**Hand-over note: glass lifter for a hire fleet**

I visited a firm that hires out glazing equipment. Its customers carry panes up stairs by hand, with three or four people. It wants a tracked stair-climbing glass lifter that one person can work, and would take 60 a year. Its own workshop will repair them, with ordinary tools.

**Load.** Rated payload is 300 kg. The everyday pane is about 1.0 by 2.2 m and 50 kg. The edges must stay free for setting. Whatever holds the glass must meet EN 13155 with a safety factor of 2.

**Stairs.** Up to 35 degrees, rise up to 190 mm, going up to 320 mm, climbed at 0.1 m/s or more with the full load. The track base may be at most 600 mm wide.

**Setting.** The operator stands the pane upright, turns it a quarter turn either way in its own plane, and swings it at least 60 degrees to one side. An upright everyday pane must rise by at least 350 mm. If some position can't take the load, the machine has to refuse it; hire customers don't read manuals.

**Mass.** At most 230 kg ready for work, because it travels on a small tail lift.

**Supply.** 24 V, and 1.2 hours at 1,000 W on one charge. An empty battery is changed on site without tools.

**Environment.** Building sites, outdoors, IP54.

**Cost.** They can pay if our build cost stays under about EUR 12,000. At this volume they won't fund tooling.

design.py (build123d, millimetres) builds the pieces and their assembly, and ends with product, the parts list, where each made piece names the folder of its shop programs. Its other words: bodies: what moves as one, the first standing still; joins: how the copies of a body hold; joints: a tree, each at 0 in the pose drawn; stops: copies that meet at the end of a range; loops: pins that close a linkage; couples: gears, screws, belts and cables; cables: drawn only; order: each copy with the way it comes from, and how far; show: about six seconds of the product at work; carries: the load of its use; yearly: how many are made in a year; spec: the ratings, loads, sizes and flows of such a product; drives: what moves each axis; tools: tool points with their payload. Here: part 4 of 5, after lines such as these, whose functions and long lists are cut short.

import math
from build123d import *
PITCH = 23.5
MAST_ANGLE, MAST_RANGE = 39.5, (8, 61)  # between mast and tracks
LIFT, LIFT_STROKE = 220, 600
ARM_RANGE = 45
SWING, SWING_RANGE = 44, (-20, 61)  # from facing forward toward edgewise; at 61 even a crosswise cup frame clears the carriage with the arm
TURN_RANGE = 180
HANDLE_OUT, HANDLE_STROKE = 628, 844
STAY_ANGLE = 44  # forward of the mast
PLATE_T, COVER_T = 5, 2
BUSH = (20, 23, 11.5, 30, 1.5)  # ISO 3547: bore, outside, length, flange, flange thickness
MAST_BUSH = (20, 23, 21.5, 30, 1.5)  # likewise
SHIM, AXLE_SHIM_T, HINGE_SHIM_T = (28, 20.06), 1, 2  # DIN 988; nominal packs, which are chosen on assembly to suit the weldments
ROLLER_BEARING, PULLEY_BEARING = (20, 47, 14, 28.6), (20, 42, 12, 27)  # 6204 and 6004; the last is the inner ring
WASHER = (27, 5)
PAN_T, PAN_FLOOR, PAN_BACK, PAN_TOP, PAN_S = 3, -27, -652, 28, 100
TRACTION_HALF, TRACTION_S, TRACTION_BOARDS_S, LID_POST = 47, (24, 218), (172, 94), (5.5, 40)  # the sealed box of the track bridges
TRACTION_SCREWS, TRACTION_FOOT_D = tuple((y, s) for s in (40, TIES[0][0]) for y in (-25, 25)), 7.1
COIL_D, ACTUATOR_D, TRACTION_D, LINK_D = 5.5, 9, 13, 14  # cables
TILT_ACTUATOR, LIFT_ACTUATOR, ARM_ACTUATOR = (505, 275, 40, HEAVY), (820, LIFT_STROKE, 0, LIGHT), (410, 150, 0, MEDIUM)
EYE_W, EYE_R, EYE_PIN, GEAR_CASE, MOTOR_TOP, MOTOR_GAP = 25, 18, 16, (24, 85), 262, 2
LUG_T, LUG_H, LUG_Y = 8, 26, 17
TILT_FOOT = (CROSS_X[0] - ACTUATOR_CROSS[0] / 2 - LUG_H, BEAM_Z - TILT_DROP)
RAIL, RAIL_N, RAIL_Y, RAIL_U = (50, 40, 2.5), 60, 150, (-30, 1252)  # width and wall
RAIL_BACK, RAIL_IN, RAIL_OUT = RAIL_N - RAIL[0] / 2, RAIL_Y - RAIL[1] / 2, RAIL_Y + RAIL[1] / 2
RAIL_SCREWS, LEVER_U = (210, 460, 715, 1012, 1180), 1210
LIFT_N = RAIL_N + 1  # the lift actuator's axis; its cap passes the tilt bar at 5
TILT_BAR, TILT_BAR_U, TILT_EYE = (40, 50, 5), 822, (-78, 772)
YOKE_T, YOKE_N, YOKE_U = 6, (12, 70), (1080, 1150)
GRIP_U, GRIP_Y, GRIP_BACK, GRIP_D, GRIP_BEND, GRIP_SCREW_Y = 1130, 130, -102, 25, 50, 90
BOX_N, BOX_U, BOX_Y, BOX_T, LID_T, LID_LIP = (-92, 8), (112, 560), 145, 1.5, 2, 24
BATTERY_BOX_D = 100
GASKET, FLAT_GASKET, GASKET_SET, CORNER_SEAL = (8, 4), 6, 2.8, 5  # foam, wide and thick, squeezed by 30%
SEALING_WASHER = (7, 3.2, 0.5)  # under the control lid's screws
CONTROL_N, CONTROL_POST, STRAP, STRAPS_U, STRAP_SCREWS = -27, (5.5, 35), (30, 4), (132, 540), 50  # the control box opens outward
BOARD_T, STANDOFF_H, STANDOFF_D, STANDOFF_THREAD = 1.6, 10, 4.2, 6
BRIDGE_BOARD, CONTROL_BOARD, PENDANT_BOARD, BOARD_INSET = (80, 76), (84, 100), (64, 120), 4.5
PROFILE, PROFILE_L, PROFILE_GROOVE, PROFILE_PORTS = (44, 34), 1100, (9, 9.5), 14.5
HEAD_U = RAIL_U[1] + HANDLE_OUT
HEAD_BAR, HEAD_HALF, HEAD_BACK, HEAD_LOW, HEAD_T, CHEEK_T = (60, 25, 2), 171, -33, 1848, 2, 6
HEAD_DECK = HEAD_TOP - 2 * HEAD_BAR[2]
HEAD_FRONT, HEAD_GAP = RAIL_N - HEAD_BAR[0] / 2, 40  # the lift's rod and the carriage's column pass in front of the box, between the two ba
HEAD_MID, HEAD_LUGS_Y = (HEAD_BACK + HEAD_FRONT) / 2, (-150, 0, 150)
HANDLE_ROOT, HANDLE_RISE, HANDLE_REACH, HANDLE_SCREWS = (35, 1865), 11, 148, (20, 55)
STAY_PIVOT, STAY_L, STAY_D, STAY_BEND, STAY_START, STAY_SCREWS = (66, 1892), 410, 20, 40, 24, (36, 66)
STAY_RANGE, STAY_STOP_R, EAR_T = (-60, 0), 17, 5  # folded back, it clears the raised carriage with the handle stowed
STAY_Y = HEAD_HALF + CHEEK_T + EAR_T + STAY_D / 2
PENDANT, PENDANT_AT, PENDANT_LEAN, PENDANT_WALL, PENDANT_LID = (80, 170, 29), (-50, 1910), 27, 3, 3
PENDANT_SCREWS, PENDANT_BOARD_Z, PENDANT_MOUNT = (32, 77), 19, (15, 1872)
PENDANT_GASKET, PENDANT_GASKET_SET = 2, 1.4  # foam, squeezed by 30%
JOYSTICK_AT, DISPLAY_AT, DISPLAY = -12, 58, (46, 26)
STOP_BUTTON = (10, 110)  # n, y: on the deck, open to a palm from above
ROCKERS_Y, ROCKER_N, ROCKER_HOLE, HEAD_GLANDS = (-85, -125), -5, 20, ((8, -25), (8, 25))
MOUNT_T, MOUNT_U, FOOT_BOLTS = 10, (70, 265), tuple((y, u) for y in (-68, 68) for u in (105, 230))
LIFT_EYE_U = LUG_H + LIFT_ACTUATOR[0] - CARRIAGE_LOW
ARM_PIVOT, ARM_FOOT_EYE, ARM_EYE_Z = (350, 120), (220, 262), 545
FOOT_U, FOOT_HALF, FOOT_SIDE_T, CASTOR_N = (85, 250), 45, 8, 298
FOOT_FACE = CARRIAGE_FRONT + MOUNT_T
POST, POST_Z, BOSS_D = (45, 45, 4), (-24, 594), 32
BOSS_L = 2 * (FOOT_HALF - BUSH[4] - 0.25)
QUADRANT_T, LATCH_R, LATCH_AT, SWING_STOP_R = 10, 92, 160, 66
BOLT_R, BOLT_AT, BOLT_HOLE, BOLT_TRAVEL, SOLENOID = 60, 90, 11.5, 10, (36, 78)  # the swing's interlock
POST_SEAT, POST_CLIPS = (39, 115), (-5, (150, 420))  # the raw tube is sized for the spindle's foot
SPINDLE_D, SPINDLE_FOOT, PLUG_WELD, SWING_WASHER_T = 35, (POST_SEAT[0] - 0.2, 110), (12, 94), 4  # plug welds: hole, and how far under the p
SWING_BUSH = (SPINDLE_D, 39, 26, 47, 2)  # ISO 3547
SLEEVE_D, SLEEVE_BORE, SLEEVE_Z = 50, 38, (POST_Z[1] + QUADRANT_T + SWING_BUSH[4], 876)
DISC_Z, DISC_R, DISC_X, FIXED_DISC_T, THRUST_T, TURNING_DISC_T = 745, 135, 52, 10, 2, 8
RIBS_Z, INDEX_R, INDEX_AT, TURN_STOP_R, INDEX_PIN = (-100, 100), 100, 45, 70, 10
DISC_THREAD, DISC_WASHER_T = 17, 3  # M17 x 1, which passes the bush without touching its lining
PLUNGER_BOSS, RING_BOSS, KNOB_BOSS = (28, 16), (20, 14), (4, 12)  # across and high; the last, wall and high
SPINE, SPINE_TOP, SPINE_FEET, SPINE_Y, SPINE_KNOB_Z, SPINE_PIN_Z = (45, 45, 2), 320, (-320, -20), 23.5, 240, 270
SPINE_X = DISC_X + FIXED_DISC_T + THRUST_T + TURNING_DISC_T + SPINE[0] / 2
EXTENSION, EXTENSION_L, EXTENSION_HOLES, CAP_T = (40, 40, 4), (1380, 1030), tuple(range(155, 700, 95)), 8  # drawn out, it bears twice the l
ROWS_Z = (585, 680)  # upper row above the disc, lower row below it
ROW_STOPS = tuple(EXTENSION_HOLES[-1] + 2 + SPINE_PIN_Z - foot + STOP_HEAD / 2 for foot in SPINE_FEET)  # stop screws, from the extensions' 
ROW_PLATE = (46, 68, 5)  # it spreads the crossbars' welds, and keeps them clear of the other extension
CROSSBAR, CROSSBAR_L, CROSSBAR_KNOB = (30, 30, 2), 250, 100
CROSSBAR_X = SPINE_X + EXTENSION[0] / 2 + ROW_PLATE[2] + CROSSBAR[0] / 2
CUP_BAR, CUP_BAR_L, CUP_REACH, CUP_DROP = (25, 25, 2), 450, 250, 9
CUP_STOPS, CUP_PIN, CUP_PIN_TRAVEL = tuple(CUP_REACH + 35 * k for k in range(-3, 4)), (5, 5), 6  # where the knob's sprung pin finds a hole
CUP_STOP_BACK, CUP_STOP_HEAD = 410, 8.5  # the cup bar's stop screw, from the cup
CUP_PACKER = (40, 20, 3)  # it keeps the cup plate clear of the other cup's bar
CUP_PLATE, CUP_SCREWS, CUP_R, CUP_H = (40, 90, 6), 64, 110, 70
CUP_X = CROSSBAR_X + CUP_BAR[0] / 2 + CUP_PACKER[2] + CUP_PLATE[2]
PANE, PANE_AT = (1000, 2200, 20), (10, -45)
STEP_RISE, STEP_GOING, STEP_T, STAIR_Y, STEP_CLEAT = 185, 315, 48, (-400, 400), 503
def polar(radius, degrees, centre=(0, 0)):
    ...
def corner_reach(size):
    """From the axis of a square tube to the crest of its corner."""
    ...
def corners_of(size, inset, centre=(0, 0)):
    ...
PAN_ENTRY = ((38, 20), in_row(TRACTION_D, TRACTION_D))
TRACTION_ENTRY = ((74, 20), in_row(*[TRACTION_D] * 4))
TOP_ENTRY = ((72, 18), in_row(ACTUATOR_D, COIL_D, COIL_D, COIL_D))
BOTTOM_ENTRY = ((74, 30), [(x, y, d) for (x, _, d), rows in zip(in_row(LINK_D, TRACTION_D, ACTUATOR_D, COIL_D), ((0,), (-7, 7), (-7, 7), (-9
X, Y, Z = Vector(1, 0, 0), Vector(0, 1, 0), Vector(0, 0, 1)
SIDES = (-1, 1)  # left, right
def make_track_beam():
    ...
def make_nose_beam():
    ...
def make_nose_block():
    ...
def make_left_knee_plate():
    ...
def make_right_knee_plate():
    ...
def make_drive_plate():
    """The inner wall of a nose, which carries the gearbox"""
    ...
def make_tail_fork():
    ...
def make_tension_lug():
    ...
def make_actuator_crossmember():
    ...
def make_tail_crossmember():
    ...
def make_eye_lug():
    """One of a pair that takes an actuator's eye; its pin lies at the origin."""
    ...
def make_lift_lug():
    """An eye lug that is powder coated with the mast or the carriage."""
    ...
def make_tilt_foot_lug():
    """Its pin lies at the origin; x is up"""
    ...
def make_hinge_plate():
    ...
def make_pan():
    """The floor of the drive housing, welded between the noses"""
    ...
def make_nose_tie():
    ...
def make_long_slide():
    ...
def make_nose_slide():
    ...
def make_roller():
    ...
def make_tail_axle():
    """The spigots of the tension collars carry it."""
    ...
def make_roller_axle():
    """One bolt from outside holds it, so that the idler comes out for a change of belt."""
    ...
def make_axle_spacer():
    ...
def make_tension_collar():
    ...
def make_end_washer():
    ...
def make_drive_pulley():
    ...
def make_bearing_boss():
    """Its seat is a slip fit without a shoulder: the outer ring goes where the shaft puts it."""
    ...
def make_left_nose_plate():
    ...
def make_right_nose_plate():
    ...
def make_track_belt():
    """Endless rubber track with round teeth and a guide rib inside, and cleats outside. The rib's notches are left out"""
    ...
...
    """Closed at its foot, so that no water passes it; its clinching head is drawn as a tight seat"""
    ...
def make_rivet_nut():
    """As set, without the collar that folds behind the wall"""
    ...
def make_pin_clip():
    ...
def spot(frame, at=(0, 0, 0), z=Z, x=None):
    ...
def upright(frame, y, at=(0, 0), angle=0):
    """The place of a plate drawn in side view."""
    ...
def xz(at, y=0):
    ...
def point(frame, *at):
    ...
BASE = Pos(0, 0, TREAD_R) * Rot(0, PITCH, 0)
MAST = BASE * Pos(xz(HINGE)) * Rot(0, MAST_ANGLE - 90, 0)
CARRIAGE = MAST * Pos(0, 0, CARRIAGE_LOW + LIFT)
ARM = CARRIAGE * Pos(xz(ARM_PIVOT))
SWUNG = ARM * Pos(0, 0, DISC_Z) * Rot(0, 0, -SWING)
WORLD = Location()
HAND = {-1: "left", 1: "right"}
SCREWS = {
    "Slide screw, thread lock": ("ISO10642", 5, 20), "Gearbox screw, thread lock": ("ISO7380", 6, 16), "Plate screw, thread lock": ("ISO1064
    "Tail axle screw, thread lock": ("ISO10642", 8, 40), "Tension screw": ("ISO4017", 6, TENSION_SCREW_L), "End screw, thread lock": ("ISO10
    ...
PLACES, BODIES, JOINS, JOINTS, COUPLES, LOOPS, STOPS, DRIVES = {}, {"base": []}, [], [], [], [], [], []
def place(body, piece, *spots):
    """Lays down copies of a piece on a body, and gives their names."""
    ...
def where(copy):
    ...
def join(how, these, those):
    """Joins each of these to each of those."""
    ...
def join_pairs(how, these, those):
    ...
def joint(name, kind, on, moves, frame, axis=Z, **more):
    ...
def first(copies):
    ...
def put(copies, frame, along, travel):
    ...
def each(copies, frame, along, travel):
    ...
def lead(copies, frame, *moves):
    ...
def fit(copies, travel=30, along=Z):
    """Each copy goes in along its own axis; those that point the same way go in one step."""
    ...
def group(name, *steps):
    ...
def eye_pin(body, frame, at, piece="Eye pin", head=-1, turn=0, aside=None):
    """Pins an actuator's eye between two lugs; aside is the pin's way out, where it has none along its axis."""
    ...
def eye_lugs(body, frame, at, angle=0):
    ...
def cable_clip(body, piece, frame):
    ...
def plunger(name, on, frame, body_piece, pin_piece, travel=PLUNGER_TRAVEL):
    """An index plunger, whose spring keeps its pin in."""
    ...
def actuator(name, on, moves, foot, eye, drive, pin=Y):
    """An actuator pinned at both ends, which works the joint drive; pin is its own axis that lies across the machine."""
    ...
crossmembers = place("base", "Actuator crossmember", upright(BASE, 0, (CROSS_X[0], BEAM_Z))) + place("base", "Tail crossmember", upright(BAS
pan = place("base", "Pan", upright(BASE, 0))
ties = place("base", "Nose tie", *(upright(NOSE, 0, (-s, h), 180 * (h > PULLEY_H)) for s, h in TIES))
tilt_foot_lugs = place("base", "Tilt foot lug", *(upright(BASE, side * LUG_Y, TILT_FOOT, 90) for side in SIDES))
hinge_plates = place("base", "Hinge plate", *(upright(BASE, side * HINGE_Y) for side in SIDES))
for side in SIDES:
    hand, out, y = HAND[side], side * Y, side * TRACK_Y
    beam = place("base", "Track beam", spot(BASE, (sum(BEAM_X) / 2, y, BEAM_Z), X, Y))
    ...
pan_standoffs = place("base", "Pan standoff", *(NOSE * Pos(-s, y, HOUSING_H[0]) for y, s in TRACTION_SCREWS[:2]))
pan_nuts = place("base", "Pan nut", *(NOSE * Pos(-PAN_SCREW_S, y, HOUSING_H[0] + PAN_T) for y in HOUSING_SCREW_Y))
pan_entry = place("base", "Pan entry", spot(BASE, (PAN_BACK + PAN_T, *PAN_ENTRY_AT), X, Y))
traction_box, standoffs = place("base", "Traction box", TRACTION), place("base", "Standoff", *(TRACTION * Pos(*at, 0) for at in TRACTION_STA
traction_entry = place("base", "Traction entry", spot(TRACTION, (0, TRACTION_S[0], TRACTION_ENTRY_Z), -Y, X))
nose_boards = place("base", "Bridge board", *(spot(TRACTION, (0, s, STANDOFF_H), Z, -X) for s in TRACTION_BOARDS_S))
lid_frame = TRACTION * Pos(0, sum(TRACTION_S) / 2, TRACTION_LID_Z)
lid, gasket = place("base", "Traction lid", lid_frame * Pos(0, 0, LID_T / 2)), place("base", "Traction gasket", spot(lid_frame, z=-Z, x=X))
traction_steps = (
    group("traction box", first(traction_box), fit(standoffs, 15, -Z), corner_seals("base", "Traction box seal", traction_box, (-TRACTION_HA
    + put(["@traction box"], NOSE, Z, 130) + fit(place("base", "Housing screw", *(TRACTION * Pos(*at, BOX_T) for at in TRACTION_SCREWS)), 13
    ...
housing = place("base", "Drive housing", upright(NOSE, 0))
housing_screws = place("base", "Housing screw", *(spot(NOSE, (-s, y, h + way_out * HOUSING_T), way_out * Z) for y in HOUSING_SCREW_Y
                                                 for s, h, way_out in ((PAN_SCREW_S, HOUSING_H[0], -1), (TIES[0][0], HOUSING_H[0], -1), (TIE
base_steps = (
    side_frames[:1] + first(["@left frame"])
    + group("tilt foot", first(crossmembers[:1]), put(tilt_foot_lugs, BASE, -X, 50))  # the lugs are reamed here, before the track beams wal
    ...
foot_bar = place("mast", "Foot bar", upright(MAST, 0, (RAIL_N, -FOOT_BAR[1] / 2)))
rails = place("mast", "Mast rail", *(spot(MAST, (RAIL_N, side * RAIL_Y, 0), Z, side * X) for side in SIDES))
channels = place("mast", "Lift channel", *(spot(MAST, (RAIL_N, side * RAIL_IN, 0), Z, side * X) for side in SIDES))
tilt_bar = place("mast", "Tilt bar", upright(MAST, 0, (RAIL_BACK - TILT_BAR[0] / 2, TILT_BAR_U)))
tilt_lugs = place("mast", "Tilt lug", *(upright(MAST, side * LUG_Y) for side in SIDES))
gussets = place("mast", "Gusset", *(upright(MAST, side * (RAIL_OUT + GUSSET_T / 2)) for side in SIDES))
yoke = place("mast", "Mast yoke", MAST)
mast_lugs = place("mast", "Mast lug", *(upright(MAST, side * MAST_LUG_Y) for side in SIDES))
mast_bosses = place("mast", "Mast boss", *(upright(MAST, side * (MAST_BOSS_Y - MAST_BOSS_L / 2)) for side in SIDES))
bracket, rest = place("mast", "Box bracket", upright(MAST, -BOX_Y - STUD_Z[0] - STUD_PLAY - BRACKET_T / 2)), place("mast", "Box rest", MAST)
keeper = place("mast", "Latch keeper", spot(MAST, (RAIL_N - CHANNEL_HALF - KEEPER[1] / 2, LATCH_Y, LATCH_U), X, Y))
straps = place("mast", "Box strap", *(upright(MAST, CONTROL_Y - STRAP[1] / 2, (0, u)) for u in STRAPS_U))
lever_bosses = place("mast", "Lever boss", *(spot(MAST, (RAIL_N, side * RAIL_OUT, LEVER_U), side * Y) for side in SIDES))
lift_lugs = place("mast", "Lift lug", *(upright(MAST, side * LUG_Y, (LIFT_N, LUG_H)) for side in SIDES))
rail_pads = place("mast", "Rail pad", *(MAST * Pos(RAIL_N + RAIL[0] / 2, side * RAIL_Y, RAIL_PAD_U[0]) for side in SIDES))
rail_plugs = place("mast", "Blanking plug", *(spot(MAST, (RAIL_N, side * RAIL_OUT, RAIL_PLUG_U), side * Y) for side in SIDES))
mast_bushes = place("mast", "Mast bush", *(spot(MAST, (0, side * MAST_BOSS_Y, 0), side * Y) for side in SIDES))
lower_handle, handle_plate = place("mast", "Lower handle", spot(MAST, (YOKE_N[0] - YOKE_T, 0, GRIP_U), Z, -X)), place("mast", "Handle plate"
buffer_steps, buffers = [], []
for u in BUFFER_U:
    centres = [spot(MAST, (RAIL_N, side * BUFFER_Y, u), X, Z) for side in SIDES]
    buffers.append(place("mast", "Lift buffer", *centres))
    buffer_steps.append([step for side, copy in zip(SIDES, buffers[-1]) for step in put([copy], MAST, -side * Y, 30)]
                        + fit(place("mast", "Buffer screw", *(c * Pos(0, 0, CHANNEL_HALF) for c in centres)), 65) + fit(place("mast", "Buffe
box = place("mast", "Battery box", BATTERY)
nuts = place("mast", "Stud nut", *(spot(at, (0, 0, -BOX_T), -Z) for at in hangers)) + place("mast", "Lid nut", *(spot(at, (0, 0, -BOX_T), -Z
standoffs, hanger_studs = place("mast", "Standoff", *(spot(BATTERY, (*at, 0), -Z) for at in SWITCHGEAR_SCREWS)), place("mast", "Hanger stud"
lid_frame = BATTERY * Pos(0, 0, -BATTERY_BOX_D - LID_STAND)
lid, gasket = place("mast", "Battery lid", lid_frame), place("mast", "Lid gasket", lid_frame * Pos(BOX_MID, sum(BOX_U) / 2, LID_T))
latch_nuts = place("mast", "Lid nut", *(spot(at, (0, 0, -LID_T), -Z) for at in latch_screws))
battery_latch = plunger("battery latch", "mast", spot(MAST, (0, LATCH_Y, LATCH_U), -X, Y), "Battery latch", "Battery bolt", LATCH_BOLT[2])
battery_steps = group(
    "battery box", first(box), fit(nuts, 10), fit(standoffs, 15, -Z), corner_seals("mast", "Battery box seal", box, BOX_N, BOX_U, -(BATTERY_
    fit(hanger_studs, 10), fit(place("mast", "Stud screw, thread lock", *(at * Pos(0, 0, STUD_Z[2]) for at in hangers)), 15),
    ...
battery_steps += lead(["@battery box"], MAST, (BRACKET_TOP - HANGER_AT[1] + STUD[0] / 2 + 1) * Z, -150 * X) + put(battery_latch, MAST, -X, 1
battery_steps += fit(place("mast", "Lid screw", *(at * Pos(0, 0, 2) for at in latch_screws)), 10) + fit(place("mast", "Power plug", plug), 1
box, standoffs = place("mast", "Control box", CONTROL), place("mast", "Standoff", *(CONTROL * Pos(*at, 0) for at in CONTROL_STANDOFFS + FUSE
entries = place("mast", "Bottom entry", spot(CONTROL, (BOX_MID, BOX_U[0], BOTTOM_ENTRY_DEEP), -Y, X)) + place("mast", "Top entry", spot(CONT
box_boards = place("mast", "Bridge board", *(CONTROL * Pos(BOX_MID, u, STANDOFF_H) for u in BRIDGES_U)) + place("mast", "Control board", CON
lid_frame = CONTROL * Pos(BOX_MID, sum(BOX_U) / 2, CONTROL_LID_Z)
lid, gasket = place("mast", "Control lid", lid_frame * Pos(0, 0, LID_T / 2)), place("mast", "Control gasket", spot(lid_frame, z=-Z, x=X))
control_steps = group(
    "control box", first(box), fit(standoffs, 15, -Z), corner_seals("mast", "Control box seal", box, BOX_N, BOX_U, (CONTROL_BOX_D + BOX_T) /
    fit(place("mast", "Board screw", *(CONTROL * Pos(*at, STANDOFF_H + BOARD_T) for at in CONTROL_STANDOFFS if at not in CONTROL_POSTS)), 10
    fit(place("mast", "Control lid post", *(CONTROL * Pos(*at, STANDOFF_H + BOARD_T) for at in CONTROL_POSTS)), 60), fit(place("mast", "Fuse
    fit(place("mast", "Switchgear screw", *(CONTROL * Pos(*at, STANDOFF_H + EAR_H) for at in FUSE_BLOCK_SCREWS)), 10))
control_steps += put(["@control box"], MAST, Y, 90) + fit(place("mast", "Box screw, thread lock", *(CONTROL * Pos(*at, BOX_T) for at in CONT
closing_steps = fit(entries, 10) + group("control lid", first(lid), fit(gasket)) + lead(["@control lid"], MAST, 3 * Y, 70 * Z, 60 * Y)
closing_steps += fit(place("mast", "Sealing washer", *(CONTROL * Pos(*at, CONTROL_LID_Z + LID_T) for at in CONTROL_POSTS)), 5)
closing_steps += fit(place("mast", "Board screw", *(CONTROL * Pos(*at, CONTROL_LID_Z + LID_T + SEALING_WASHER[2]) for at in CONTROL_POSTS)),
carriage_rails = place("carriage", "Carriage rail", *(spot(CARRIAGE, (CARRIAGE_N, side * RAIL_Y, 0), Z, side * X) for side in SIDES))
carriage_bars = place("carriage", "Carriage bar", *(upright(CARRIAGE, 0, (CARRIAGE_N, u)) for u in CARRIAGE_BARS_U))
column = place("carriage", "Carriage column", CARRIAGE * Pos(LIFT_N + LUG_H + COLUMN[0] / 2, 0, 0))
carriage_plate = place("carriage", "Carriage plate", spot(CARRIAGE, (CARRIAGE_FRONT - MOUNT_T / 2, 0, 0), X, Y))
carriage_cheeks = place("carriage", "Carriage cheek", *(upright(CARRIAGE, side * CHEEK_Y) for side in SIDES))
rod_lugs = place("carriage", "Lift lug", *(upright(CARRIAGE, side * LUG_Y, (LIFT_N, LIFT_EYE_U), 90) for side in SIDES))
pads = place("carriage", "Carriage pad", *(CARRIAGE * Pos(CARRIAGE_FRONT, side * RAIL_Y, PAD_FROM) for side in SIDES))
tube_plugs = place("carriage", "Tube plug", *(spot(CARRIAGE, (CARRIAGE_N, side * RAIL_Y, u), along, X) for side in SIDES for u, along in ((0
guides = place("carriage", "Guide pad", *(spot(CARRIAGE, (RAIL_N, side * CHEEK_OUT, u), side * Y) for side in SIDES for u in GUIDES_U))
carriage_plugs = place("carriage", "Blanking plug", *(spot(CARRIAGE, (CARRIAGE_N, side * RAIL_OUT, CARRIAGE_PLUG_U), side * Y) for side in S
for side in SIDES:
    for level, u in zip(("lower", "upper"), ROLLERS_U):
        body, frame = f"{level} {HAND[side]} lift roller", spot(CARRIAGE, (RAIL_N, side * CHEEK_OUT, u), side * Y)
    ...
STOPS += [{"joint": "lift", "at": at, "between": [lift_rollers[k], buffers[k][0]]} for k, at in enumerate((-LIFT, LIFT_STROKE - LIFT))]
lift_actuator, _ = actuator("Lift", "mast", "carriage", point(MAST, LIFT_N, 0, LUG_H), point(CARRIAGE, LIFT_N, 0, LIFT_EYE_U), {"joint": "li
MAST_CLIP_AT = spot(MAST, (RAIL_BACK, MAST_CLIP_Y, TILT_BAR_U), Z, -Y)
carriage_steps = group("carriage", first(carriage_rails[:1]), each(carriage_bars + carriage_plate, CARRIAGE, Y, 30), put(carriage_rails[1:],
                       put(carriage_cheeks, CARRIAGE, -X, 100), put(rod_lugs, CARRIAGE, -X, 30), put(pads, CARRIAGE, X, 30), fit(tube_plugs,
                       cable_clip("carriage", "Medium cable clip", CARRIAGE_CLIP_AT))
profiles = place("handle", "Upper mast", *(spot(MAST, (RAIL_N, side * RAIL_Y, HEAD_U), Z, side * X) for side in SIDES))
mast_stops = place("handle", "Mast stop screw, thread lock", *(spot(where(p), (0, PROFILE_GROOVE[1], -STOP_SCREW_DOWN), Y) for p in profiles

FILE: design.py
head_bars = place("handle", "Head bar", *(spot(MAST, (RAIL_N, 0, HEAD_U + HEAD_BAR[1] / 2), side * Y, -side * X) for side in SIDES))
head_box = place("handle", "Head box", upright(MAST, 0))
head_cheeks = place("handle", "Head cheek", *(upright(MAST, side * (HEAD_HALF + CHEEK_T / 2)) for side in SIDES))
head_lugs = place("handle", "Head lug", *(upright(MAST, y, (HEAD_MID, HEAD_LOW)) for y in HEAD_LUGS_Y))
join_pairs("weld", head_cheeks, head_bars)
join("weld", head_bars + head_cheeks + head_lugs, head_box)
lid_frame = MAST * Pos(HEAD_MID, 0, HEAD_LOW - GASKET_SET)
head_lid, head_gasket = place("handle", "Head lid", lid_frame * Pos(0, 0, -LID_T / 2)), place("handle", "Head gasket", lid_frame)
join("glue", head_gasket, head_lid)
HANDLE = spot(MAST, xz(HANDLE_ROOT), xz(polar(1, 90 - HANDLE_RISE)), xz(polar(1, 180 - HANDLE_RISE)))
handle, handle_plugs = place("handle", "Handle", HANDLE), place("handle", "Handle plug", *(spot(HANDLE, (0, side * HANDLE_Y, 0), -X) for side in SIDES))
join("press", handle_plugs, handle)
stop_frame = MAST * Pos(*STOP_BUTTON, HEAD_DECK)
rockers = place("handle", "Rocker switch", *(MAST * Pos(ROCKER_N, y, HEAD_DECK) for y in ROCKERS_Y))
head_glands = place("handle", "Head gland", *(spot(MAST, (n, y, HEAD_LOW - LID_STAND), -Z) for n, y in HEAD_GLANDS))
head_plugs = place("handle", "Blanking plug", *(spot(MAST, (HEAD_FRONT, side * PENDANT_MOUNT[0], PENDANT_MOUNT[1]), X) for side in SIDES))
join("snap", rockers + head_plugs, head_box)
join("snap", head_glands, head_lid)
stay_stops = place("handle", "Stay stop screw, thread lock", *(spot(MAST, xz(polar(STAY_STOP_R, 270, STAY_PIVOT), side * (HEAD_HALF + CHEEK_T)), side * Y) for side in SIDES))

STAY = spot(MAST, xz(STAY_PIVOT), xz(polar(1, 180 - STAY_ANGLE)), xz(polar(1, 90 - STAY_ANGLE)))
stay, sleeves = place("stay", "Stay", STAY), place("stay", "Stay sleeve", STAY, STAY * Rot(180, 0, 0))
ears = place("stay", "Stay ear", *(upright(STAY, side * (STAY_Y - STAY_D / 2 - EAR_T / 2)) for side in SIDES))
stay_plugs = place("stay", "Stay plug", *(spot(STAY, (STAY_START, side * STAY_Y, 0), -X) for side in SIDES))
join("glue", sleeves, stay)
join("press", stay_plugs, stay)
crown = spot(STAY, X * STAY_L, STAY_UP, Y.cross(STAY_UP))
stay_steps = group("stay", first(stay), [{"put": [s], "along": stay[0]} for s in sleeves], fit(stay_plugs, 10), *(put([ear], STAY, -side * Y, 20) for side, ear in zip(SIDES, ears)),
                   fit(place("stay", "Ear screw, thread lock", *(spot(STAY, (x, side * (STAY_Y + STAY_D / 2), 0), side * Y) for side in SIDES for x in STAY_SCREWS))),
                   fit(place("stay", "Stay plate", crown * Pos(0, 0, STAY_D / 2 + COVER_T / 2))), fit(place("stay", "Stay knob", crown * Pos(0, 0, STAY_D / 2 + COVER_T)), 35),
                   fit(place("stay", "Stay nut", spot(crown, (0, 0, -STAY_D / 2), -Z)), 15))
pivots = [spot(STAY, (0, side * (STAY_Y - STAY_D / 2), 0), side * Y) for side in SIDES]
friction = place("handle", "Friction washer", *pivots)
stay_steps += put(["@stay"], STAY, X, 60) + fit(stay_stops, 16) + fit(friction, 12) + fit(place("handle", "Stay screw, thread lock", *(p * Pos(0, 0, 1.6) for p in pivots)), 22)
joint("stay", "hinge", "handle", "stay", STAY, Y, range=list(STAY_RANGE), holds_by=[friction[0], ears[0]])

lean = xz(polar(1, -PENDANT_LEAN))
FACE = spot(MAST, xz(PENDANT_AT) - lean * (PENDANT[2] + PENDANT_LID) / 2, lean, Y)
pendant_case, pendant_back = place("handle", "Pendant case", FACE), place("handle", "Pendant back", FACE)
display, keypad = place("handle", "Display", FACE * Pos(0, DISPLAY_AT, PENDANT_WALL)), place("handle", "Keypad", spot(FACE, (0, 23, 0), -Z, X))
pendant_gasket = place("handle", "Pendant gasket", FACE * Pos(0, 0, PENDANT[2] - PENDANT_GASKET_SET))
join("glue", display + keypad + pendant_gasket, pendant_case)
PENDANT_PLUG = spot(FACE, (0, -PENDANT[1] / 2, 12), -Y, Z)
mounts = [spot(MAST, (HEAD_BACK, side * PENDANT_MOUNT[0], PENDANT_MOUNT[1]), X) for side in SIDES]
inserts = place("handle", "Pendant insert", *mounts)
join("press", inserts, pendant_back)  # melted in
pendant_board = place("handle", "Pendant board", spot(FACE, (0, 0, PENDANT_BOARD_Z + BOARD_T), -Z, -X))
pendant_steps = group("pendant", first(pendant_case), fit(display, 35), fit(keypad), fit(place("handle", "Joystick", spot(FACE, (0, JOYSTICK_AT, 0), -Z))),
                      fit(place("handle", "Panel nut", FACE * Pos(0, JOYSTICK_AT, PENDANT_WALL))), fit(place("handle", "Pendant plug", PENDANT_PLUG)),
                      fit(place("handle", "Plug nut", spot(PENDANT_PLUG, (0, 0, -PENDANT_WALL), -Z, Y)), 8), fit(pendant_board, along=-Z),
                      fit(place("handle", "Pendant screw", *(FACE * Pos(*at, PENDANT_BOARD_Z + BOARD_T) for at in corners_of(PENDANT_BOARD, BOARD_INSET)))), fit(pendant_gasket), fit(pendant_back), fit(inserts, 10),
                      fit(place("handle", "Pendant screw", *(FACE * Pos(*at, PENDANT[2] + PENDANT_LID) for at in corners_of([2 * a for a in PENDANT_SCREWS], 0)))))
head_steps = group(
    "head", first(head_box), put(head_lugs, MAST, -Z, 30), put(head_bars, MAST, X, 30), *(put([cheek], MAST, side * Y, 20) for side, cheek in zip(SIDES, head_cheeks)), fit(rockers),
    fit(place("handle", "Stop button", stop_frame)), fit(place("handle", "Stop contact", stop_frame), 60, -Z), pendant_steps, put(["@pendant"], MAST, -X, 40),
    fit(place("handle", "Pendant mount screw", *(m * Pos(0, 0, HEAD_T) for m in mounts)), 80), fit(head_plugs, 10),
    group("head lid", first(head_lid), fit(head_gasket), fit(head_glands, 10)), put(["@head lid"], MAST, -Z, 20), fit(place("handle", "Head lid screw", *(spot(lid_frame, (0, y, -LID_T), -Z) for y in HEAD_LUGS_Y)), 12),
    put(handle, HANDLE, X, 160), fit(handle_plugs, 13),
    fit(place("handle", "Handle screw, thread lock", *(spot(HANDLE, (x, side * (HANDLE_Y + GRIP_D / 2), 0), side * Y) for side in SIDES for x in HANDLE_SCREWS)), 35), put(profiles, MAST, -Z, 30),
    fit(place("handle", "Head screw, thread lock", *(MAST * Pos(RAIL_N + n, y, HEAD_U + HEAD_BAR[2]) for n, y in HEAD_SCREWS)), 50), fit(mast_stops, 12))
rail_screws = place("mast", "Rail screw, thread lock", *(spot(MAST, (RAIL_N, side * RAIL_OUT, u), side * Y) for side in SIDES for u in RAIL_SCREWS))  # they close holes for accessories, and carry no load
levers = place("mast", "Clamping lever", *(spot(MAST, (RAIL_N, side * (RAIL_Y + PROFILE_GROOVE[1]), LEVER_U), side * Y, xz(polar(1, 245))) for side in SIDES))
joint("handle slide", "slide", "mast", "handle", MAST * Pos(RAIL_N, 0, HEAD_U), range=[-HANDLE_OUT, HANDLE_STROKE - HANDLE_OUT], holds_by=[levers[0], profiles[0]], after={"stay": STAY_RANGE[0]})
STOPS += [{"joint": "handle slide", "at": -HANDLE_OUT, "between": [head_bars[0], rails[0]]}, {"joint": "handle slide", "at": HANDLE_STROKE - HANDLE_OUT, "between": [mast_stops[0], levers[0]]}]

mast_steps = group(
    "mast", first(rails[:1]), put(channels[:1], MAST, Y, 50),
    group("lift foot", first(foot_bar), put(lift_lugs, MAST, Z, 30)), put(["@lift foot"], MAST, -Z, 60),  # the lugs are reamed here, before the rails wall in their axis
    put(rails[1:], MAST, Y, 30), put(channels[1:], MAST, -Y, 50), put(tilt_bar, MAST, -X, 30),
    *(put([a], MAST, side * Y, 20) for pair in (gussets, lever_bosses) for side, a in zip(SIDES, pair)), put(tilt_lugs, MAST, -X, 50), put(yoke, MAST, -X, 70),
    put(mast_lugs + bracket + rest + keeper + straps, MAST, -X, 30), fit(mast_bosses[:1]), fit(mast_bosses[1:], along=-Z), fit(mast_bushes, 25),
    put(rail_pads, MAST, X, 20), fit(rail_plugs, 10), buffer_steps[0], cable_clip("mast", "Medium cable clip", MAST_CLIP_AT),
    group("lower handle", first(handle_plate), put(lower_handle, MAST, -X, 30)), put(["@lower handle"], MAST, -X, 30),
    fit(place("mast", "Grip screw, thread lock", *(spot(MAST, (YOKE_N[0] - YOKE_T, side * GRIP_SCREW_Y, GRIP_U), -X) for side in SIDES)), 16),
    put(lift_actuator, MAST, X, 150), eye_pin("mast", MAST, (LIFT_N, LUG_H), "Weighing pin", 1, 90, 100 * X), carriage_steps, put(["@carriage"], MAST, Z, 1050), eye_pin("carriage", CARRIAGE, (LIFT_N, LIFT_EYE_U)),
    buffer_steps[1], battery_steps, control_steps, head_steps, put(["@head"], MAST, Z, 520), fit(rail_screws, 12), fit(levers))
ends = [spot(MAST, (0, side * MAST_PIN_L / 2, 0), side * Y) for side in SIDES]
mast_steps += put(["@mast"], MAST, X, 400) + put(place("base", "Thick shim", *(where(bush) * Pos(0, 0, MAST_BUSH[4]) for bush in mast_bushes)), MAST, -Z, 50)
mast_steps += fit(place("base", "Mast pin", upright(MAST, 0)), MAST_PIN_L + 10) + fit(place("base", "Thin shim", *(end * Pos(0, 0, -AXLE_SHIM_T) for end in ends)), 10)
mast_steps += fit(place("base", "End washer", *ends), 10) + fit(place("base", "End screw, thread lock", *(end * Pos(0, 0, WASHER[1]) for end in ends)), 24)
# The actuator gives 20 kN on a lever of 207 with the mast folded, and 285 to 317 from 25 degrees up; the drive is rated by the least
tilt_actuator, TILT = actuator("Tilt", "base", "mast", point(BASE, xz(TILT_FOOT)), point(MAST, xz(TILT_EYE)), {"joint": "mast tilt", "rated": 4100, "peak": 4100, "speed": 1.1})
cable_ties = place("tilt actuator", "Cable tie", *(TILT * Pos(0, 0, TILT_ACTUATOR[2] + MOTOR_TOP + z) for z in (3, 40)))
join("tie", cable_ties, tilt_actuator[1:2])
mast_steps += put(tilt_actuator, BASE, xz(polar(1, 192)), 80) + eye_pin("base", BASE, TILT_FOOT, "Load pin", 1) + eye_pin("mast", MAST, TILT_EYE) + [{"put": cable_ties, "in_place": "tied"}]

# ---------------------------------------------------------------- Arm foot and post, MIG welded and plated
foot_plate = place("carriage", "Foot plate", spot(CARRIAGE, (FOOT_FACE - MOUNT_T / 2, 0, 0), X, Y))
foot_sides = place("carriage", "Foot side", *(upright(CARRIAGE, side * (FOOT_HALF + FOOT_SIDE_T / 2)) for side in SIDES))
foot_webs = place("carriage", "Foot floor", CARRIAGE * Pos(0, 0, FOOT_U[0] + MOUNT_T / 2)) + place("carriage", "Foot bridge", CARRIAGE * Pos(0, 0, ARM_FOOT_EYE[1] - LUG_H - MOUNT_T / 2))
foot_lugs = eye_lugs("carriage", CARRIAGE, ARM_FOOT_EYE)
join("weld", foot_sides, foot_plate + foot_webs)
join("weld", foot_webs, foot_plate)
join("weld", foot_lugs, foot_webs[1:])
CASTOR = CARRIAGE * Pos(CASTOR_N, 0, FOOT_U[0])
castor = place("carriage", "Castor fork", CASTOR) + place("castor wheel", "Castor wheel", upright(CASTOR, 0, CASTOR_AXLE))
joint("castor wheel", "hinge", "carriage", "castor wheel", where(castor[1]))  # the castor swivels too
POST_EYE = (-POST[0] / 2 - LUG_H, ARM_EYE_Z)
post, post_boss, spindle = place("arm", "Arm post", ARM), place("arm", "Post boss", upright(ARM, 0)), place("arm", "Swing spindle", ARM)
quadrant, post_lugs = place("arm", "Swing quadrant", ARM * Pos(0, 0, POST_Z[1])), eye_lugs("arm", ARM, POST_EYE, 90)
post_bushes = place("arm", "Hinge bush", *(spot(ARM, (0, side * BOSS_L / 2, 0), side * Y) for side in SIDES))
join("weld", post_boss + spindle + quadrant + post_lugs, post)
join("weld", spindle, quadrant)
join("press", post_bushes, post_boss)
joint("arm tilt", "hinge", "carriage", "arm", ARM, Y, range=[0, ARM_RANGE])
# The actuator gives 16 kN on a lever of 156 folded, and 190 from 25 degrees out; the drive is rated by the least
arm_actuator, PROP = actuator("Arm", "carriage", "arm", point(CARRIAGE, xz(ARM_FOOT_EYE)), point(ARM, xz(POST_EYE)), {"joint": "arm tilt", "rated": 2480, "peak": 2480, "speed": 2.1})
POST_CLIPS_AT = [ARM * Pos(POST_CLIPS[0], POST[1] / 2, z) for z in POST_CLIPS[1]]
interlock = plunger("swing bolt", "arm", spot(ARM, (*polar(BOLT_R, BOLT_AT), POST_Z[1]), -Z), "Swing solenoid", "Swing bolt", BOLT_TRAVEL)
DRIVES.append({"joint": "swing bolt", "by": interlock, "rated": 8, "peak": 8, "speed": 100})
pin = spot(ARM, (0, -FOOT_HALF - FOOT_SIDE_T, 0), -Y)
end = spot(pin, (0, 0, -ARM_PIN_L), -Z)
arm_steps = (
    group("arm foot", first(foot_plate), each(foot_webs + foot_sides, CARRIAGE, X, 240), put(foot_lugs, CARRIAGE, Z, 30), put(castor, CASTOR, -Z, 20)) + put(["@arm foot"], CARRIAGE, X, 40)
    + fit(place("carriage", "Foot screw, thread lock", *(spot(CARRIAGE, (FOOT_FACE, y, u), X) for y, u in FOOT_BOLTS)))
    + group("post", first(post), fit(post_boss, 90), group("spindle", first(spindle), fit(quadrant, 300)), put(["@spindle"], ARM, Z, 130), put(post_lugs, ARM, -X, 30), fit(post_bushes, 15),
            put(interlock, ARM, -Z, 25), *(cable_clip("arm", "Small cable clip", at) for at in POST_CLIPS_AT)) + put(["@post"], ARM, X, 80)
    + fit(place("carriage", "Arm pin", pin), 115) + fit(place("carriage", "End washer", end), 10) + fit(place("carriage", "End screw, thread lock", end * Pos(0, 0, WASHER[1])), 24)
    + lead(arm_actuator, PROP, -40 * X, 150 * Y) + eye_pin("carriage", CARRIAGE, ARM_FOOT_EYE) + eye_pin("arm", ARM, POST_EYE)
)


# ---------------------------------------------------------------- Swing head, discs and cup frame, MIG welded and plated
# Raised and plumb, with the load over the tracks. Swing and rotation are unlocked only so: on a plumb post the pane's weight doesn't turn the swing.
# The hand plunger alone frees nothing. The controller draws the interlock's bolt only while the post is plumb within 2 degrees and the load chart holds at every
# station of the swing, and it runs no drive until the bolt's switch shows it home again
SETTING = {"lift": LIFT_STROKE - LIFT, "arm tilt": ARM_RANGE, "mast tilt": 90 - PITCH - MAST_ANGLE - ARM_RANGE}
sleeve = place("swing head", "Swing sleeve", ARM * Pos(0, 0, sum(SLEEVE_Z) / 2))
swing_bushes = place("swing head", "Swing bush", *(spot(ARM, (0, 0, z), s * Z) for s, z in zip(SIDES, SLEEVE_Z)))
LATCH = ARM * Pos(0, 0, SLEEVE_Z[0]) * Rot(0, 0, LATCH_AT)
latch = place("swing head", "Latch arm", LATCH * Pos(0, 0, QUADRANT_T / 2))
ribs = place("swing head", "Disc rib", *(SWUNG * Pos(0, 0, z) for z in RIBS_Z))
DISC = spot(SWUNG, (DISC_X, 0, 0), X, Y)
fixed_disc, disc_bush = place("swing head", "Fixed disc", DISC), place("swing head", "Hinge bush", spot(DISC, z=-Z))
bosses = place("swing head", "Plunger boss", LATCH * Pos(LATCH_R, 0, QUADRANT_T), spot(DISC, (*INDEX_HOLES[1], 0), -Z))
swing_lock = plunger("swing lock", "swing head", where(bosses[0]) * Pos(0, 0, PLUNGER_BOSS[1]), "Swing plunger body", "Swing plunger")
turn_lock = plunger("turn lock", "swing head", where(bosses[1]) * Pos(0, 0, PLUNGER_BOSS[1]), "Turn plunger body", "Turn plunger")
swing_stop = place("swing head", "Swing stop screw, thread lock", spot(LATCH, (SWING_STOP_R, 0, 0), -Z))
join("weld", latch + ribs, sleeve)
join("weld", ribs, fixed_disc)
join_pairs("weld", bosses, latch + fixed_disc)
join("press", swing_bushes, sleeve)
join("press", disc_bush, fixed_disc)
swing_ends = [SWING - a for a in SWING_RANGE[::-1]]
joint("swing", "hinge", "arm", "swing head", SWUNG, range=swing_ends, holds_by=swing_lock[1:] + quadrant, after={**SETTING, "swing bolt": BOLT_TRAVEL, "swing lock": PLUNGER_TRAVEL})
STOPS += [{"joint": "swing", "at": at, "between": swing_stop + quadrant} for at in swing_ends]

ROTOR = DISC * Pos(0, 0, FIXED_DISC_T + THRUST_T)
AXLE = spot(ROTOR, z=-Z)
turning_disc, disc_spindle = place("spine", "Turning disc", ROTOR * Pos(0, 0, TURNING_DISC_T / 2)), place("spine", "Disc spindle", AXLE)
turn_stop = place("spine", "Turn stop screw, thread lock", spot(ROTOR, (*TURN_STOP, 0), -Z))
join("weld", disc_spindle, turning_disc)
joint("pane rotation", "hinge", "swing head", "spine", DISC, range=[-TURN_RANGE / 2, TURN_RANGE / 2], holds_by=turn_lock[1:] + turning_disc, after={**SETTING, "turn lock": PLUNGER_TRAVEL})
STOPS += [{"joint": "pane rotation", "at": s * TURN_RANGE / 2, "between": turn_stop + fixed_disc} for s in SIDES]
spine_steps, row_steps, cups = first(turning_disc) + fit(disc_spindle, 30, -Z), [], []

for level, up, sleeve_piece, row_z, length, stop_z in zip(("upper", "lower"), (1, -1), ("Spine sleeve", "Short spine sleeve"), ROWS_Z, EXTENSION_L, ROW_STOPS):
    frame, row = SWUNG * Rot(90 - 90 * up, 0, 0) * Pos(SPINE_X, -SPINE_Y, 0), f"{level} row"
    guide = place("spine", sleeve_piece, frame)
    boss = place("spine", "Knob boss", spot(frame, CORNER * corner_reach(SPINE) + Z * SPINE_KNOB_Z, CORNER))
    ring_boss = place("spine", "Ring boss", spot(frame, (0, -SPINE[1] / 2, SPINE_PIN_Z), -Y, X))
    join("weld", turning_disc + boss + ring_boss, guide)
    spine_steps += put(guide, frame, X, 50) + fit(boss + ring_boss, 12)
    top = frame * Pos(0, 0, row_z + CROSSBAR[1])
    tube, cap = place(row, f"{level.title()} extension", top), place(row, "Extension cap", top * Pos(0, 0, CAP_T / 2))
    row_plate = place(row, "Row plate", spot(frame, (EXTENSION[0] / 2, 0, row_z), X, Y))
    row_stop = place(row, "Row stop screw, thread lock", spot(top, (0, -EXTENSION[1] / 2, -stop_z), -Y))
    join("weld", cap + row_plate, tube)
    knob = place("spine", "Star knob", spot(frame, CORNER * corner_reach(EXTENSION) + Z * SPINE_KNOB_Z, CORNER))
    lock = plunger(f"{level} row lock", "spine", where(ring_boss[0]) * Pos(0, 0, RING_BOSS[1]), "Ring plunger body", "Ring plunger")
    ends = [SPINE_TOP + ROW_PLATE[1] / 2 - row_z, EXTENSION_HOLES[-1] + 2 + SPINE_PIN_Z - row_z - CROSSBAR[1]]
    joint(f"{row} slide", "slide", "spine", row, frame, range=ends, holds_by=knob + tube, after={**SETTING, f"{level} row lock": PLUNGER_TRAVEL})
    STOPS += [{"joint": f"{row} slide", "at": at, "between": piece + guide} for at, piece in zip(ends, (row_plate, row_stop))]
    welding, fitting, crossbars = first(tube) + fit(cap) + fit(row_plate), [], []
    ROW = SWUNG * Pos(CROSSBAR_X, -up * SPINE_Y, up * row_z)
    for side in SIDES:
        holder, along = f"{level} {HAND[side]} cup", spot(ROW, (0, 0, side * CROSSBAR[1] / 2), side * Y, X)
        crossbar = place(row, "Crossbar", along)
        boss = place(row, "Cup boss", spot(along, BACK_CORNER * corner_reach(CROSSBAR) + Z * CROSSBAR_KNOB, BACK_CORNER))
        cup_lock = plunger(f"{holder} knob", row, spot(along, BACK_CORNER * corner_reach(CUP_BAR) + Z * CROSSBAR_KNOB, BACK_CORNER), "Cup knob body", "Cup knob", CUP_PIN_TRAVEL)
        seat = spot(ROW, (CUP_BAR[0] / 2 + CUP_PACKER[2], side * CUP_REACH, side * (CROSSBAR[1] / 2 - CUP_DROP)), X, Y)
        bar, plate = place(holder, "Cup bar", along * Pos(0, 0, CUP_REACH)), place(holder, "Cup plate", seat)
        packer = place(holder, "Cup packer", spot(along, (CUP_BAR[0] / 2, 0, CUP_REACH), X, Z))
        cup_stop = place(holder, "Cup stop screw", spot(along, (0, -CUP_BAR[1] / 2, CUP_REACH - CUP_STOP_BACK), -Y))
        stop_nut = place(holder, "Cup stop nut", spot(where(cup_stop[0]), (0, 0, -CUP_BAR[2]), -Z))
        cup = place(holder, "Vacuum cup", seat * Pos(0, 0, CUP_PLATE[2])) + place(holder, "Cup filter", seat * Pos(*CUP_PORT, CUP_PLATE[2] + CUP_H - 3))
        cup += place(holder, "Cup gauge", spot(where(cup[0]), CUP_GAUGE_AT, -Z, X)) + place(holder, "Cup alarm", spot(where(cup[0]), CUP_ALARM_AT, -Z, X))
        cups.append(cup[0])
        crossbars += crossbar
        join("weld", row_plate + boss, crossbar)
        join("weld", plate + bar, packer)
        ends = [CUP_STOPS[0] - CUP_REACH, CUP_OUT - CUP_REACH]
        joint(f"{holder} slide", "slide", row, holder, along, range=ends, holds_by=cup_lock[:1] + bar, after={f"{holder} knob": CUP_PIN_TRAVEL})
        STOPS += [{"joint": f"{holder} slide", "at": at, "between": piece + crossbar} for at, piece in zip(ends, (packer, cup_stop))]
        welding += put(crossbar, ROW, X, 40) + fit(boss, 12)
        fitting += group(holder, first(bar), fit(packer), fit(plate), put(cup, seat, Z, 30), fit(place(holder, "Cup screw, thread lock", *(spot(seat, (0, s * CUP_SCREWS / 2, 0), -Z) for s in SIDES)), 20))
        fitting += put([f"@{holder}"], along, Z, 320) + fit(cup_stop) + lead(stop_nut, along, 9 * Y, -25 * Z) + put(cup_lock, where(cup_lock[0]), Z, 30)
    join("weld", crossbars[:1], crossbars[1:])
    row_steps.append((group(row, welding, fit(place(row, "Lifting eye", top * Pos(0, 0, CAP_T)), 15)) + put([f"@{row}"], frame, Z, length) + fit(row_stop, 12) + fit(knob) + put(lock, where(lock[0]), Z, 30), fitting))
arm_steps += (
    group("swing head", first(sleeve), fit(latch, 30, -Z), put(ribs, SWUNG, X, 40), fit(fixed_disc), fit(bosses, 12), fit(swing_bushes), lead(disc_bush, DISC, -12 * Z, 150 * X), fit(swing_stop, 15),
          group("spine", spine_steps, fit(turn_stop, 15), put(place("spine", "Thrust disc", ROTOR * Pos(0, 0, -THRUST_T / 2)), ROTOR, -Z, 30)), put(["@spine"], ROTOR, Z, 40),
          *(lead(place("spine", piece, AXLE * Pos(0, 0, z)), ROTOR, (z - DISC_SPINDLE_L - 0.5) * Z, 150 * X)
            for piece, z in (("Disc washer", DISC_JOURNAL), ("Tab washer", DISC_JOURNAL + DISC_WASHER_T), ("Disc nut", DISC_NUT_Z))),
          put(turn_lock, where(turn_lock[0]), Z, 40), put(swing_lock, LATCH, Z, 40))
    + put(["@swing head"], ARM, Z, 300) + fit(place("arm", "Swing washer", ARM * Pos(0, 0, SPINDLE_TOP + SWING_WASHER_T / 2))) + fit(place("arm", "Post grip, thread lock", ARM * Pos(0, 0, SPINDLE_TOP + SWING_WASHER_T)))
    + [step for k in (0, 1) for steps in row_steps for step in steps[k]]
)

# ---------------------------------------------------------------- Props: the pane on the cups and the stair under the tracks
GLASS = spot(SWUNG, (CUP_X + CUP_H, *PANE_AT), X, Y)
pane = place("spine", "Pane", GLASS) + place("spine", "Pane frame", GLASS)
stair = place("base", "Stair frame", Pos(STEP_EDGE[0], 0, 0)) + place("base", "Stair tread", *(Pos(STEP_EDGE[0] - k * STEP_GOING, 0, STEP_EDGE[1] + k * STEP_RISE) for k in range(3)))
stair += place("base", "Landing", Pos(STEP_EDGE[0] - 3 * STEP_GOING - 5, 0, STEP_EDGE[1] + 3 * STEP_RISE))
ORDER = base_steps + mast_steps + arm_steps + stay_steps + closing_steps + put(pane, GLASS, Z, 100) + put(stair, WORLD, -X, 800)


def copies(piece, shape):
    return [at * shape for at in PLACES[piece]]


def screws(piece):
    return copies(piece, make_screw(*SCREWS[piece]))


if __name__ == "__main__":
    assembly = Compound(children=[
        *copies("Track beam", make_track_beam()),  # Track beam
        *copies("Nose beam", make_nose_beam()),  # Nose beam
        *copies("Nose block", make_nose_block()),  # Nose block
        *copies("Tension lug", make_tension_lug()),  # Tension lug
        *copies("Tail crossmember", make_tail_crossmember()),  # Tail crossmember
        *copies("Pan", make_pan()),  # Pan
        *copies("Nose tie", make_nose_tie()),  # Nose tie
        *copies("Bearing boss", make_bearing_boss()),  # Bearing boss
        *copies("Post boss", make_post_boss()),  # Post boss
        *copies("Swing sleeve", make_swing_sleeve()),  # Swing sleeve
        *copies("Plunger boss", make_plunger_boss()),  # Plunger boss
        *copies("Roller spacer", make_roller_spacer()),  # Roller spacer
        *copies("Axle spacer", make_axle_spacer()),  # Axle spacer
        *copies("Hanger stud", make_hanger_stud()),  # Hanger stud
        *copies("Knob boss", make_knob_boss()),  # Knob boss
        *copies("Cup boss", make_cup_boss()),  # Cup boss
        *copies("Ring boss", make_ring_boss()),  # Ring boss
        *copies("Extension cap", make_extension_cap()),  # Extension cap
        *copies("Crossbar", make_crossbar()),  # Crossbar
        *copies("Row plate", make_row_plate()),  # Row plate
        *copies("Swing washer", make_swing_washer()),  # Swing washer
        *copies("Actuator crossmember", make_actuator_crossmember()),  # Actuator crossmember
        *copies("Spine sleeve", make_spine_sleeve()),  # Spine sleeve
        *copies("Short spine sleeve", make_short_spine_sleeve()),  # Short spine sleeve
        *copies("Left knee plate", make_left_knee_plate()),  # Left knee plate
        *copies("Right knee plate", make_right_knee_plate()),  # Right knee plate
        *copies("Drive plate", make_drive_plate()),  # Drive plate
        *copies("Tail fork", make_tail_fork()),  # Tail fork
        *copies("Eye lug", make_eye_lug()),  # Eye lug
        *copies("Tilt foot lug", make_tilt_foot_lug()),  # Tilt foot lug
        *copies("Hinge plate", make_hinge_plate()),  # Hinge plate
        *copies("Left nose plate", make_left_nose_plate()),  # Left nose plate
        *copies("Right nose plate", make_right_nose_plate()),  # Right nose plate
        *copies("Foot plate", make_foot_plate()),  # Foot plate
        *copies("Foot side", make_foot_side()),  # Foot side
        *copies("Foot floor", make_foot_floor()),  # Foot floor
        *copies("Foot bridge", make_foot_bridge()),  # Foot bridge
        *copies("Arm post", make_arm_post()),  # Arm post
        *copies("Swing quadrant", make_swing_quadrant()),  # Swing quadrant
        *copies("Swing spindle", make_swing_spindle()),  # Swing spindle
        *copies("Latch arm", make_latch_arm()),  # Latch arm
        *copies("Disc rib", make_disc_rib()),  # Disc rib
        *copies("Fixed disc", make_fixed_disc()),  # Fixed disc
        *copies("Turning disc", make_turning_disc()),  # Turning disc
        *copies("Disc spindle", make_disc_spindle()),  # Disc spindle
        *copies("Disc washer", make_disc_washer()),  # Disc washer
        *copies("Upper extension", make_upper_extension()),  # Upper extension
        *copies("Lower extension", make_lower_extension()),  # Lower extension
        *copies("Stay ear", make_stay_ear()),  # Stay ear
        *copies("Roller axle", make_roller_axle()),  # Roller axle
        *copies("Tail axle", make_tail_axle()),  # Tail axle
        *copies("Tension collar", make_tension_collar()),  # Tension collar
        *copies("End washer", make_end_washer()),  # End washer
        *copies("Mast pin", make_mast_pin()),  # Mast pin
        *copies("Arm pin", make_arm_pin()),  # Arm pin
        *copies("Eye pin", make_eye_pin()),  # Eye pin
        *copies("Left track cover", make_left_track_cover()),  # Left track cover
        *copies("Right track cover", make_right_track_cover()),  # Right track cover
        *copies("Nose cheek", make_nose_cheek()),  # Nose cheek
        *copies("Inner cheek", make_inner_cheek()),  # Inner cheek
        *copies("Nose roof", make_nose_roof()),  # Nose roof
        *copies("Drive housing", make_drive_housing()),  # Drive housing
        *copies("Head box", make_head_box()),  # Head box
        *copies("Head lid", make_head_lid()),  # Head lid
        *copies("Head lug", make_head_lug()),  # Head lug
        *copies("Lever boss", make_lever_boss()),  # Lever boss
        *copies("Mast yoke", make_mast_yoke()),  # Mast yoke
        *copies("Box bracket", make_box_bracket()),  # Box bracket
        *copies("Box rest", make_box_rest()),  # Box rest
        *copies("Latch keeper", make_latch_keeper()),  # Latch keeper
        *copies("Box strap", make_box_strap()),  # Box strap
        *copies("Head bar", make_head_bar()),  # Head bar
        *copies("Head cheek", make_head_cheek()),  # Head cheek
        *copies("Carriage rail", make_carriage_rail()),  # Carriage rail
        *copies("Carriage bar", make_carriage_bar()),  # Carriage bar
        *copies("Carriage column", make_carriage_column()),  # Carriage column
        *copies("Mast rail", make_mast_rail()),  # Mast rail
        *copies("Lift channel", make_lift_channel()),  # Lift channel
        *copies("Lift lug", make_lift_lug()),  # Lift lug
        *copies("Foot bar", make_foot_bar()),  # Foot bar
        *copies("Tilt bar", make_tilt_bar()),  # Tilt bar
        *copies("Mast lug", make_mast_lug()),  # Mast lug
        *copies("Mast boss", make_mast_boss()),  # Mast boss
        *copies("Gusset", make_gusset()),  # Gusset
        *copies("Tilt lug", make_tilt_lug()),  # Tilt lug
        *copies("Carriage cheek", make_carriage_cheek()),  # Carriage cheek
        *copies("Carriage plate", make_carriage_plate()),  # Carriage plate
        *copies("Lower handle", make_lower_handle()),  # Lower handle
        *copies("Handle plate", make_handle_plate()),  # Handle plate
        *copies("Handle", make_handle()),  # Handle
        *copies("Cup bar", make_cup_bar()),  # Cup bar
        *copies("Cup plate", make_cup_plate()),  # Cup plate
        *copies("Cup packer", make_cup_packer()),  # Cup packer
        *copies("Battery box", make_battery_box()),  # Battery box
        *copies("Battery lid", make_battery_lid()),  # Battery lid
        *copies("Control box", make_control_box()),  # Control box
        *copies("Control lid", make_control_lid()),  # Control lid
        *copies("Traction box", make_traction_box()),  # Traction box
        *copies("Traction lid", make_traction_lid()),  # Traction lid
        *copies("Stay", make_stay()),  # Stay
        *copies("Stay plate", make_stay_plate()),  # Stay plate
        *copies("Roller", make_roller()),  # Roller
        *copies("Drive pulley", make_drive_pulley()),  # Drive pulley
        *copies("Upper mast", make_upper_mast()),  # Upper mast
        *copies("Long slide", make_long_slide()),  # Long slide
        *copies("Nose slide", make_nose_slide()),  # Nose slide
        *copies("Guide pad", make_guide_pad()),  # Guide pad
        *copies("Thrust disc", make_thrust_disc()),  # Thrust disc

        *copies("Carriage pad", make_carriage_pad()),  # Carriage pad
        *copies("Rail pad", make_rail_pad()),  # Rail pad
        *copies("Pendant case", make_pendant_case()),  # Pendant case
        *copies("Pendant back", make_pendant_back()),  # Pendant back
        *copies("Bridge board", make_bridge_board()),  # Bridge board
        *copies("Control board", make_control_board()),  # Control board
        *copies("Pendant board", make_pendant_board()),  # Pendant board
        *copies("Tilt actuator drive", make_actuator_drive(TILT_ACTUATOR)),  # Tilt actuator drive
        *copies("Tilt actuator tube", make_actuator_tube(TILT_ACTUATOR)),  # Tilt actuator tube
        *copies("Tilt actuator cap", make_actuator_cap(TILT_ACTUATOR)),  # Tilt actuator cap
        *copies("Tilt actuator rod", make_actuator_rod(TILT_ACTUATOR)),  # Tilt actuator rod
        *copies("Lift actuator drive", make_actuator_drive(LIFT_ACTUATOR, X)),  # Lift actuator drive
        *copies("Lift actuator tube", make_actuator_tube(LIFT_ACTUATOR)),  # Lift actuator tube
        *copies("Lift actuator cap", make_actuator_cap(LIFT_ACTUATOR)),  # Lift actuator cap
        *copies("Lift actuator rod", make_actuator_rod(LIFT_ACTUATOR, X)),  # Lift actuator rod
        *copies("Arm actuator drive", make_actuator_drive(ARM_ACTUATOR)),  # Arm actuator drive
        *copies("Arm actuator tube", make_actuator_tube(ARM_ACTUATOR)),  # Arm actuator tube
        *copies("Arm actuator cap", make_actuator_cap(ARM_ACTUATOR)),  # Arm actuator cap
        *copies("Arm actuator rod", make_actuator_rod(ARM_ACTUATOR)),  # Arm actuator rod
        *copies("Track belt", make_track_belt()),  # Track belt
        *copies("Track gearbox", make_track_gearbox()),  # Track gearbox
        *copies("Track reducer", make_track_reducer()),  # Track reducer
        *copies("Track motor", make_track_motor()),  # Track motor
        *copies("Track brake", make_track_brake()),  # Track brake
        *copies("Track encoder", make_track_encoder()),  # Track encoder
        *copies("Track armature", make_track_armature()),  # Track armature
        *copies("Worm wheel", make_worm_wheel()),  # Worm wheel
        *copies("Drive shaft", make_drive_shaft()),  # Drive shaft
        *copies("Drive key", make_drive_key()),  # Drive key
        *copies("Roller bearing inner ring", make_inner_ring(ROLLER_BEARING)),  # Roller bearing inner ring
        *copies("Roller bearing outer ring", make_outer_ring(ROLLER_BEARING)),  # Roller bearing outer ring
        *copies("Pulley bearing inner ring", make_inner_ring(PULLEY_BEARING)),  # Pulley bearing inner ring
        *copies("Pulley bearing outer ring", make_outer_ring(PULLEY_BEARING)),  # Pulley bearing outer ring
        *copies("Hinge bush", make_bush(BUSH)),  # Hinge bush
        *copies("Mast bush", make_bush(MAST_BUSH)),  # Mast bush
        *copies("Thin shim", ring(*SHIM, AXLE_SHIM_T)),  # Thin shim
        *copies("Thick shim", ring(*SHIM, HINGE_SHIM_T)),  # Thick shim
        *copies("Swing bush", make_bush(SWING_BUSH)),  # Swing bush
        *copies("Tension nut", make_nut(6, 10, 3)),  # Tension nut
        *copies("Buffer nut", make_nut(6, 10, 5.2, 1.8)),  # Buffer nut
        *copies("Stay nut", make_nut(6, 10, 5.2, 1.8)),  # Stay nut
        *copies("Cup stop nut", make_nut(5, 8, 4.7, 1.5)),  # Cup stop nut
        *copies("Disc nut", make_disc_nut()),  # Disc nut
        *copies("Tab washer", make_tab_washer()),  # Tab washer
        *copies("Friction washer", ring(16, 8.4, 1.6)),  # Friction washer
        *copies("Sealing washer", ring(*SEALING_WASHER)),  # Sealing washer
        *copies("Panel nut", make_nut(22, 27, 4)),  # Panel nut
        *copies("Plug nut", make_nut(12, 15, 2.8)),  # Plug nut
        *copies("Pin clip", make_pin_clip()),  # Pin clip
        *copies("Stud nut", make_clinch_nut(5)),  # Stud nut
        *copies("Pan nut", make_clinch_nut(5)),  # Pan nut
        *copies("Lid nut", make_clinch_nut(4)),  # Lid nut
        *copies("Axle nut", make_nut(8, 13, 6.8)),  # Axle nut
        *copies("Roller nut, thread lock", make_nut(16, 24, 8)),  # Roller nut, thread lock
        *copies("Rivet nut", make_rivet_nut()),  # Rivet nut
        *copies("Lid gasket", make_lid_gasket()),  # Lid gasket
        *copies("Control gasket", make_flat_gasket(CONTROL_LID)),  # Control gasket
        *copies("Traction gasket", make_flat_gasket(TRACTION_LID)),  # Traction gasket
        *copies("Head gasket", make_flat_gasket(HEAD_LID)),  # Head gasket
        *copies("Pendant gasket", make_pendant_gasket()),  # Pendant gasket
        *copies("Battery box seal", make_corner_seal(BATTERY_BOX_D)),  # Battery box seal
        *copies("Control box seal", make_corner_seal(CONTROL_BOX_D)),  # Control box seal
        *copies("Traction box seal", make_corner_seal(TRACTION_BOX_D)),  # Traction box seal
        *copies("Small cable clip", make_cable_clip(COIL_D)),  # Small cable clip
        *copies("Medium cable clip", make_cable_clip(ACTUATOR_D)),  # Medium cable clip
        *copies("Large cable clip", make_cable_clip(TRACTION_D)),  # Large cable clip
        *copies("Standoff", make_standoff()),  # Standoff
        *copies("Pan standoff", ring(TRACTION_FOOT_D, 5, STANDOFF_H)),  # Pan standoff
        *copies("Lid post", make_lid_post(LID_POST)),  # Lid post
        *copies("Control lid post", make_lid_post(CONTROL_POST)),  # Control lid post
        *copies("Pendant insert", ring(5, 4, 6, -6)),  # Pendant insert
        *copies("Base inclinometer", make_base_inclinometer()),  # Base inclinometer
        *copies("Load pin", make_load_pin()),  # Load pin
        *copies("Weighing pin", make_load_pin()),  # Weighing pin
        *copies("Cable tie", make_cable_tie()),  # Cable tie
        *copies("Lift buffer", make_lift_buffer()),  # Lift buffer
        *copies("Battery pack", make_battery_pack()),  # Battery pack
        *copies("Battery handle", make_battery_handle()),  # Battery handle
        *copies("Battery latch", make_battery_latch()),  # Battery latch
        *copies("Battery bolt", make_battery_bolt()),  # Battery bolt
        *copies("Contactor", make_contactor()),  # Contactor
        *copies("Main fuse", make_main_fuse()),  # Main fuse
        *copies("Pilot fuse", make_pilot_fuse()),  # Pilot fuse
        *copies("Fuse block", make_fuse_block()),  # Fuse block
        *copies("Isolator", make_isolator()),  # Isolator
        *copies("Isolator key", make_isolator_key()),  # Isolator key
        *copies("Power plug", make_power_plug()),  # Power plug
        *copies("Socket seal", ring(*SOCKET_SEAL, -0.2)),  # Socket seal
        *copies("Power socket", make_power_socket()),  # Power socket
        *copies("Pan entry", make_cable_entry(PAN_ENTRY, PAN_T)),  # Pan entry
        *copies("Traction entry", make_cable_entry(TRACTION_ENTRY, BOX_T)),  # Traction entry
        *copies("Bottom entry", make_cable_entry(BOTTOM_ENTRY, BOX_T)),  # Bottom entry
        *copies("Top entry", make_cable_entry(TOP_ENTRY, BOX_T)),  # Top entry
        *copies("Head gland", make_cable_gland(COIL_D, LID_T)),  # Head gland
        *copies("Blanking plug", make_blanking_plug()),  # Blanking plug
        *copies("Joystick", make_joystick()),  # Joystick
        *copies("Display", make_display()),  # Display
        *copies("Keypad", make_keypad()),  # Keypad
        *copies("Pendant plug", make_pendant_plug()),  # Pendant plug
        *copies("Stop button", make_stop_button()),  # Stop button
        *copies("Stop contact", make_stop_contact()),  # Stop contact
        *copies("Rocker switch", make_rocker_switch()),  # Rocker switch
        *copies("Clamping lever", make_clamping_lever()),  # Clamping lever
        *copies("Stay sleeve", make_stay_sleeve()),  # Stay sleeve
        *copies("Stay knob", make_stay_knob()),  # Stay knob
        *copies("Handle plug", make_round_plug(GRIP_D, GRIP_WALL, 11)),  # Handle plug
        *copies("Stay plug", make_round_plug(STAY_D, STAY_WALL, 6)),  # Stay plug
        *copies("Tube plug", make_tube_plug()),  # Tube plug
        *copies("Lift roller stud", make_lift_roller_stud()),  # Lift roller stud
        *copies("Lift roller", make_lift_roller()),  # Lift roller
        *copies("Castor fork", make_castor_fork()),  # Castor fork
        *copies("Castor wheel", make_castor_wheel()),  # Castor wheel
        *copies("Post grip, thread lock", make_post_grip()),  # Post grip, thread lock
        *copies("Swing plunger body", make_plunger_body()),  # Swing plunger body
        *copies("Swing plunger", make_swing_plunger()),  # Swing plunger
        *copies("Swing solenoid", make_swing_solenoid()),  # Swing solenoid
        *copies("Swing bolt", make_swing_bolt()),  # Swing bolt
        *copies("Turn plunger body", make_plunger_body()),  # Turn plunger body
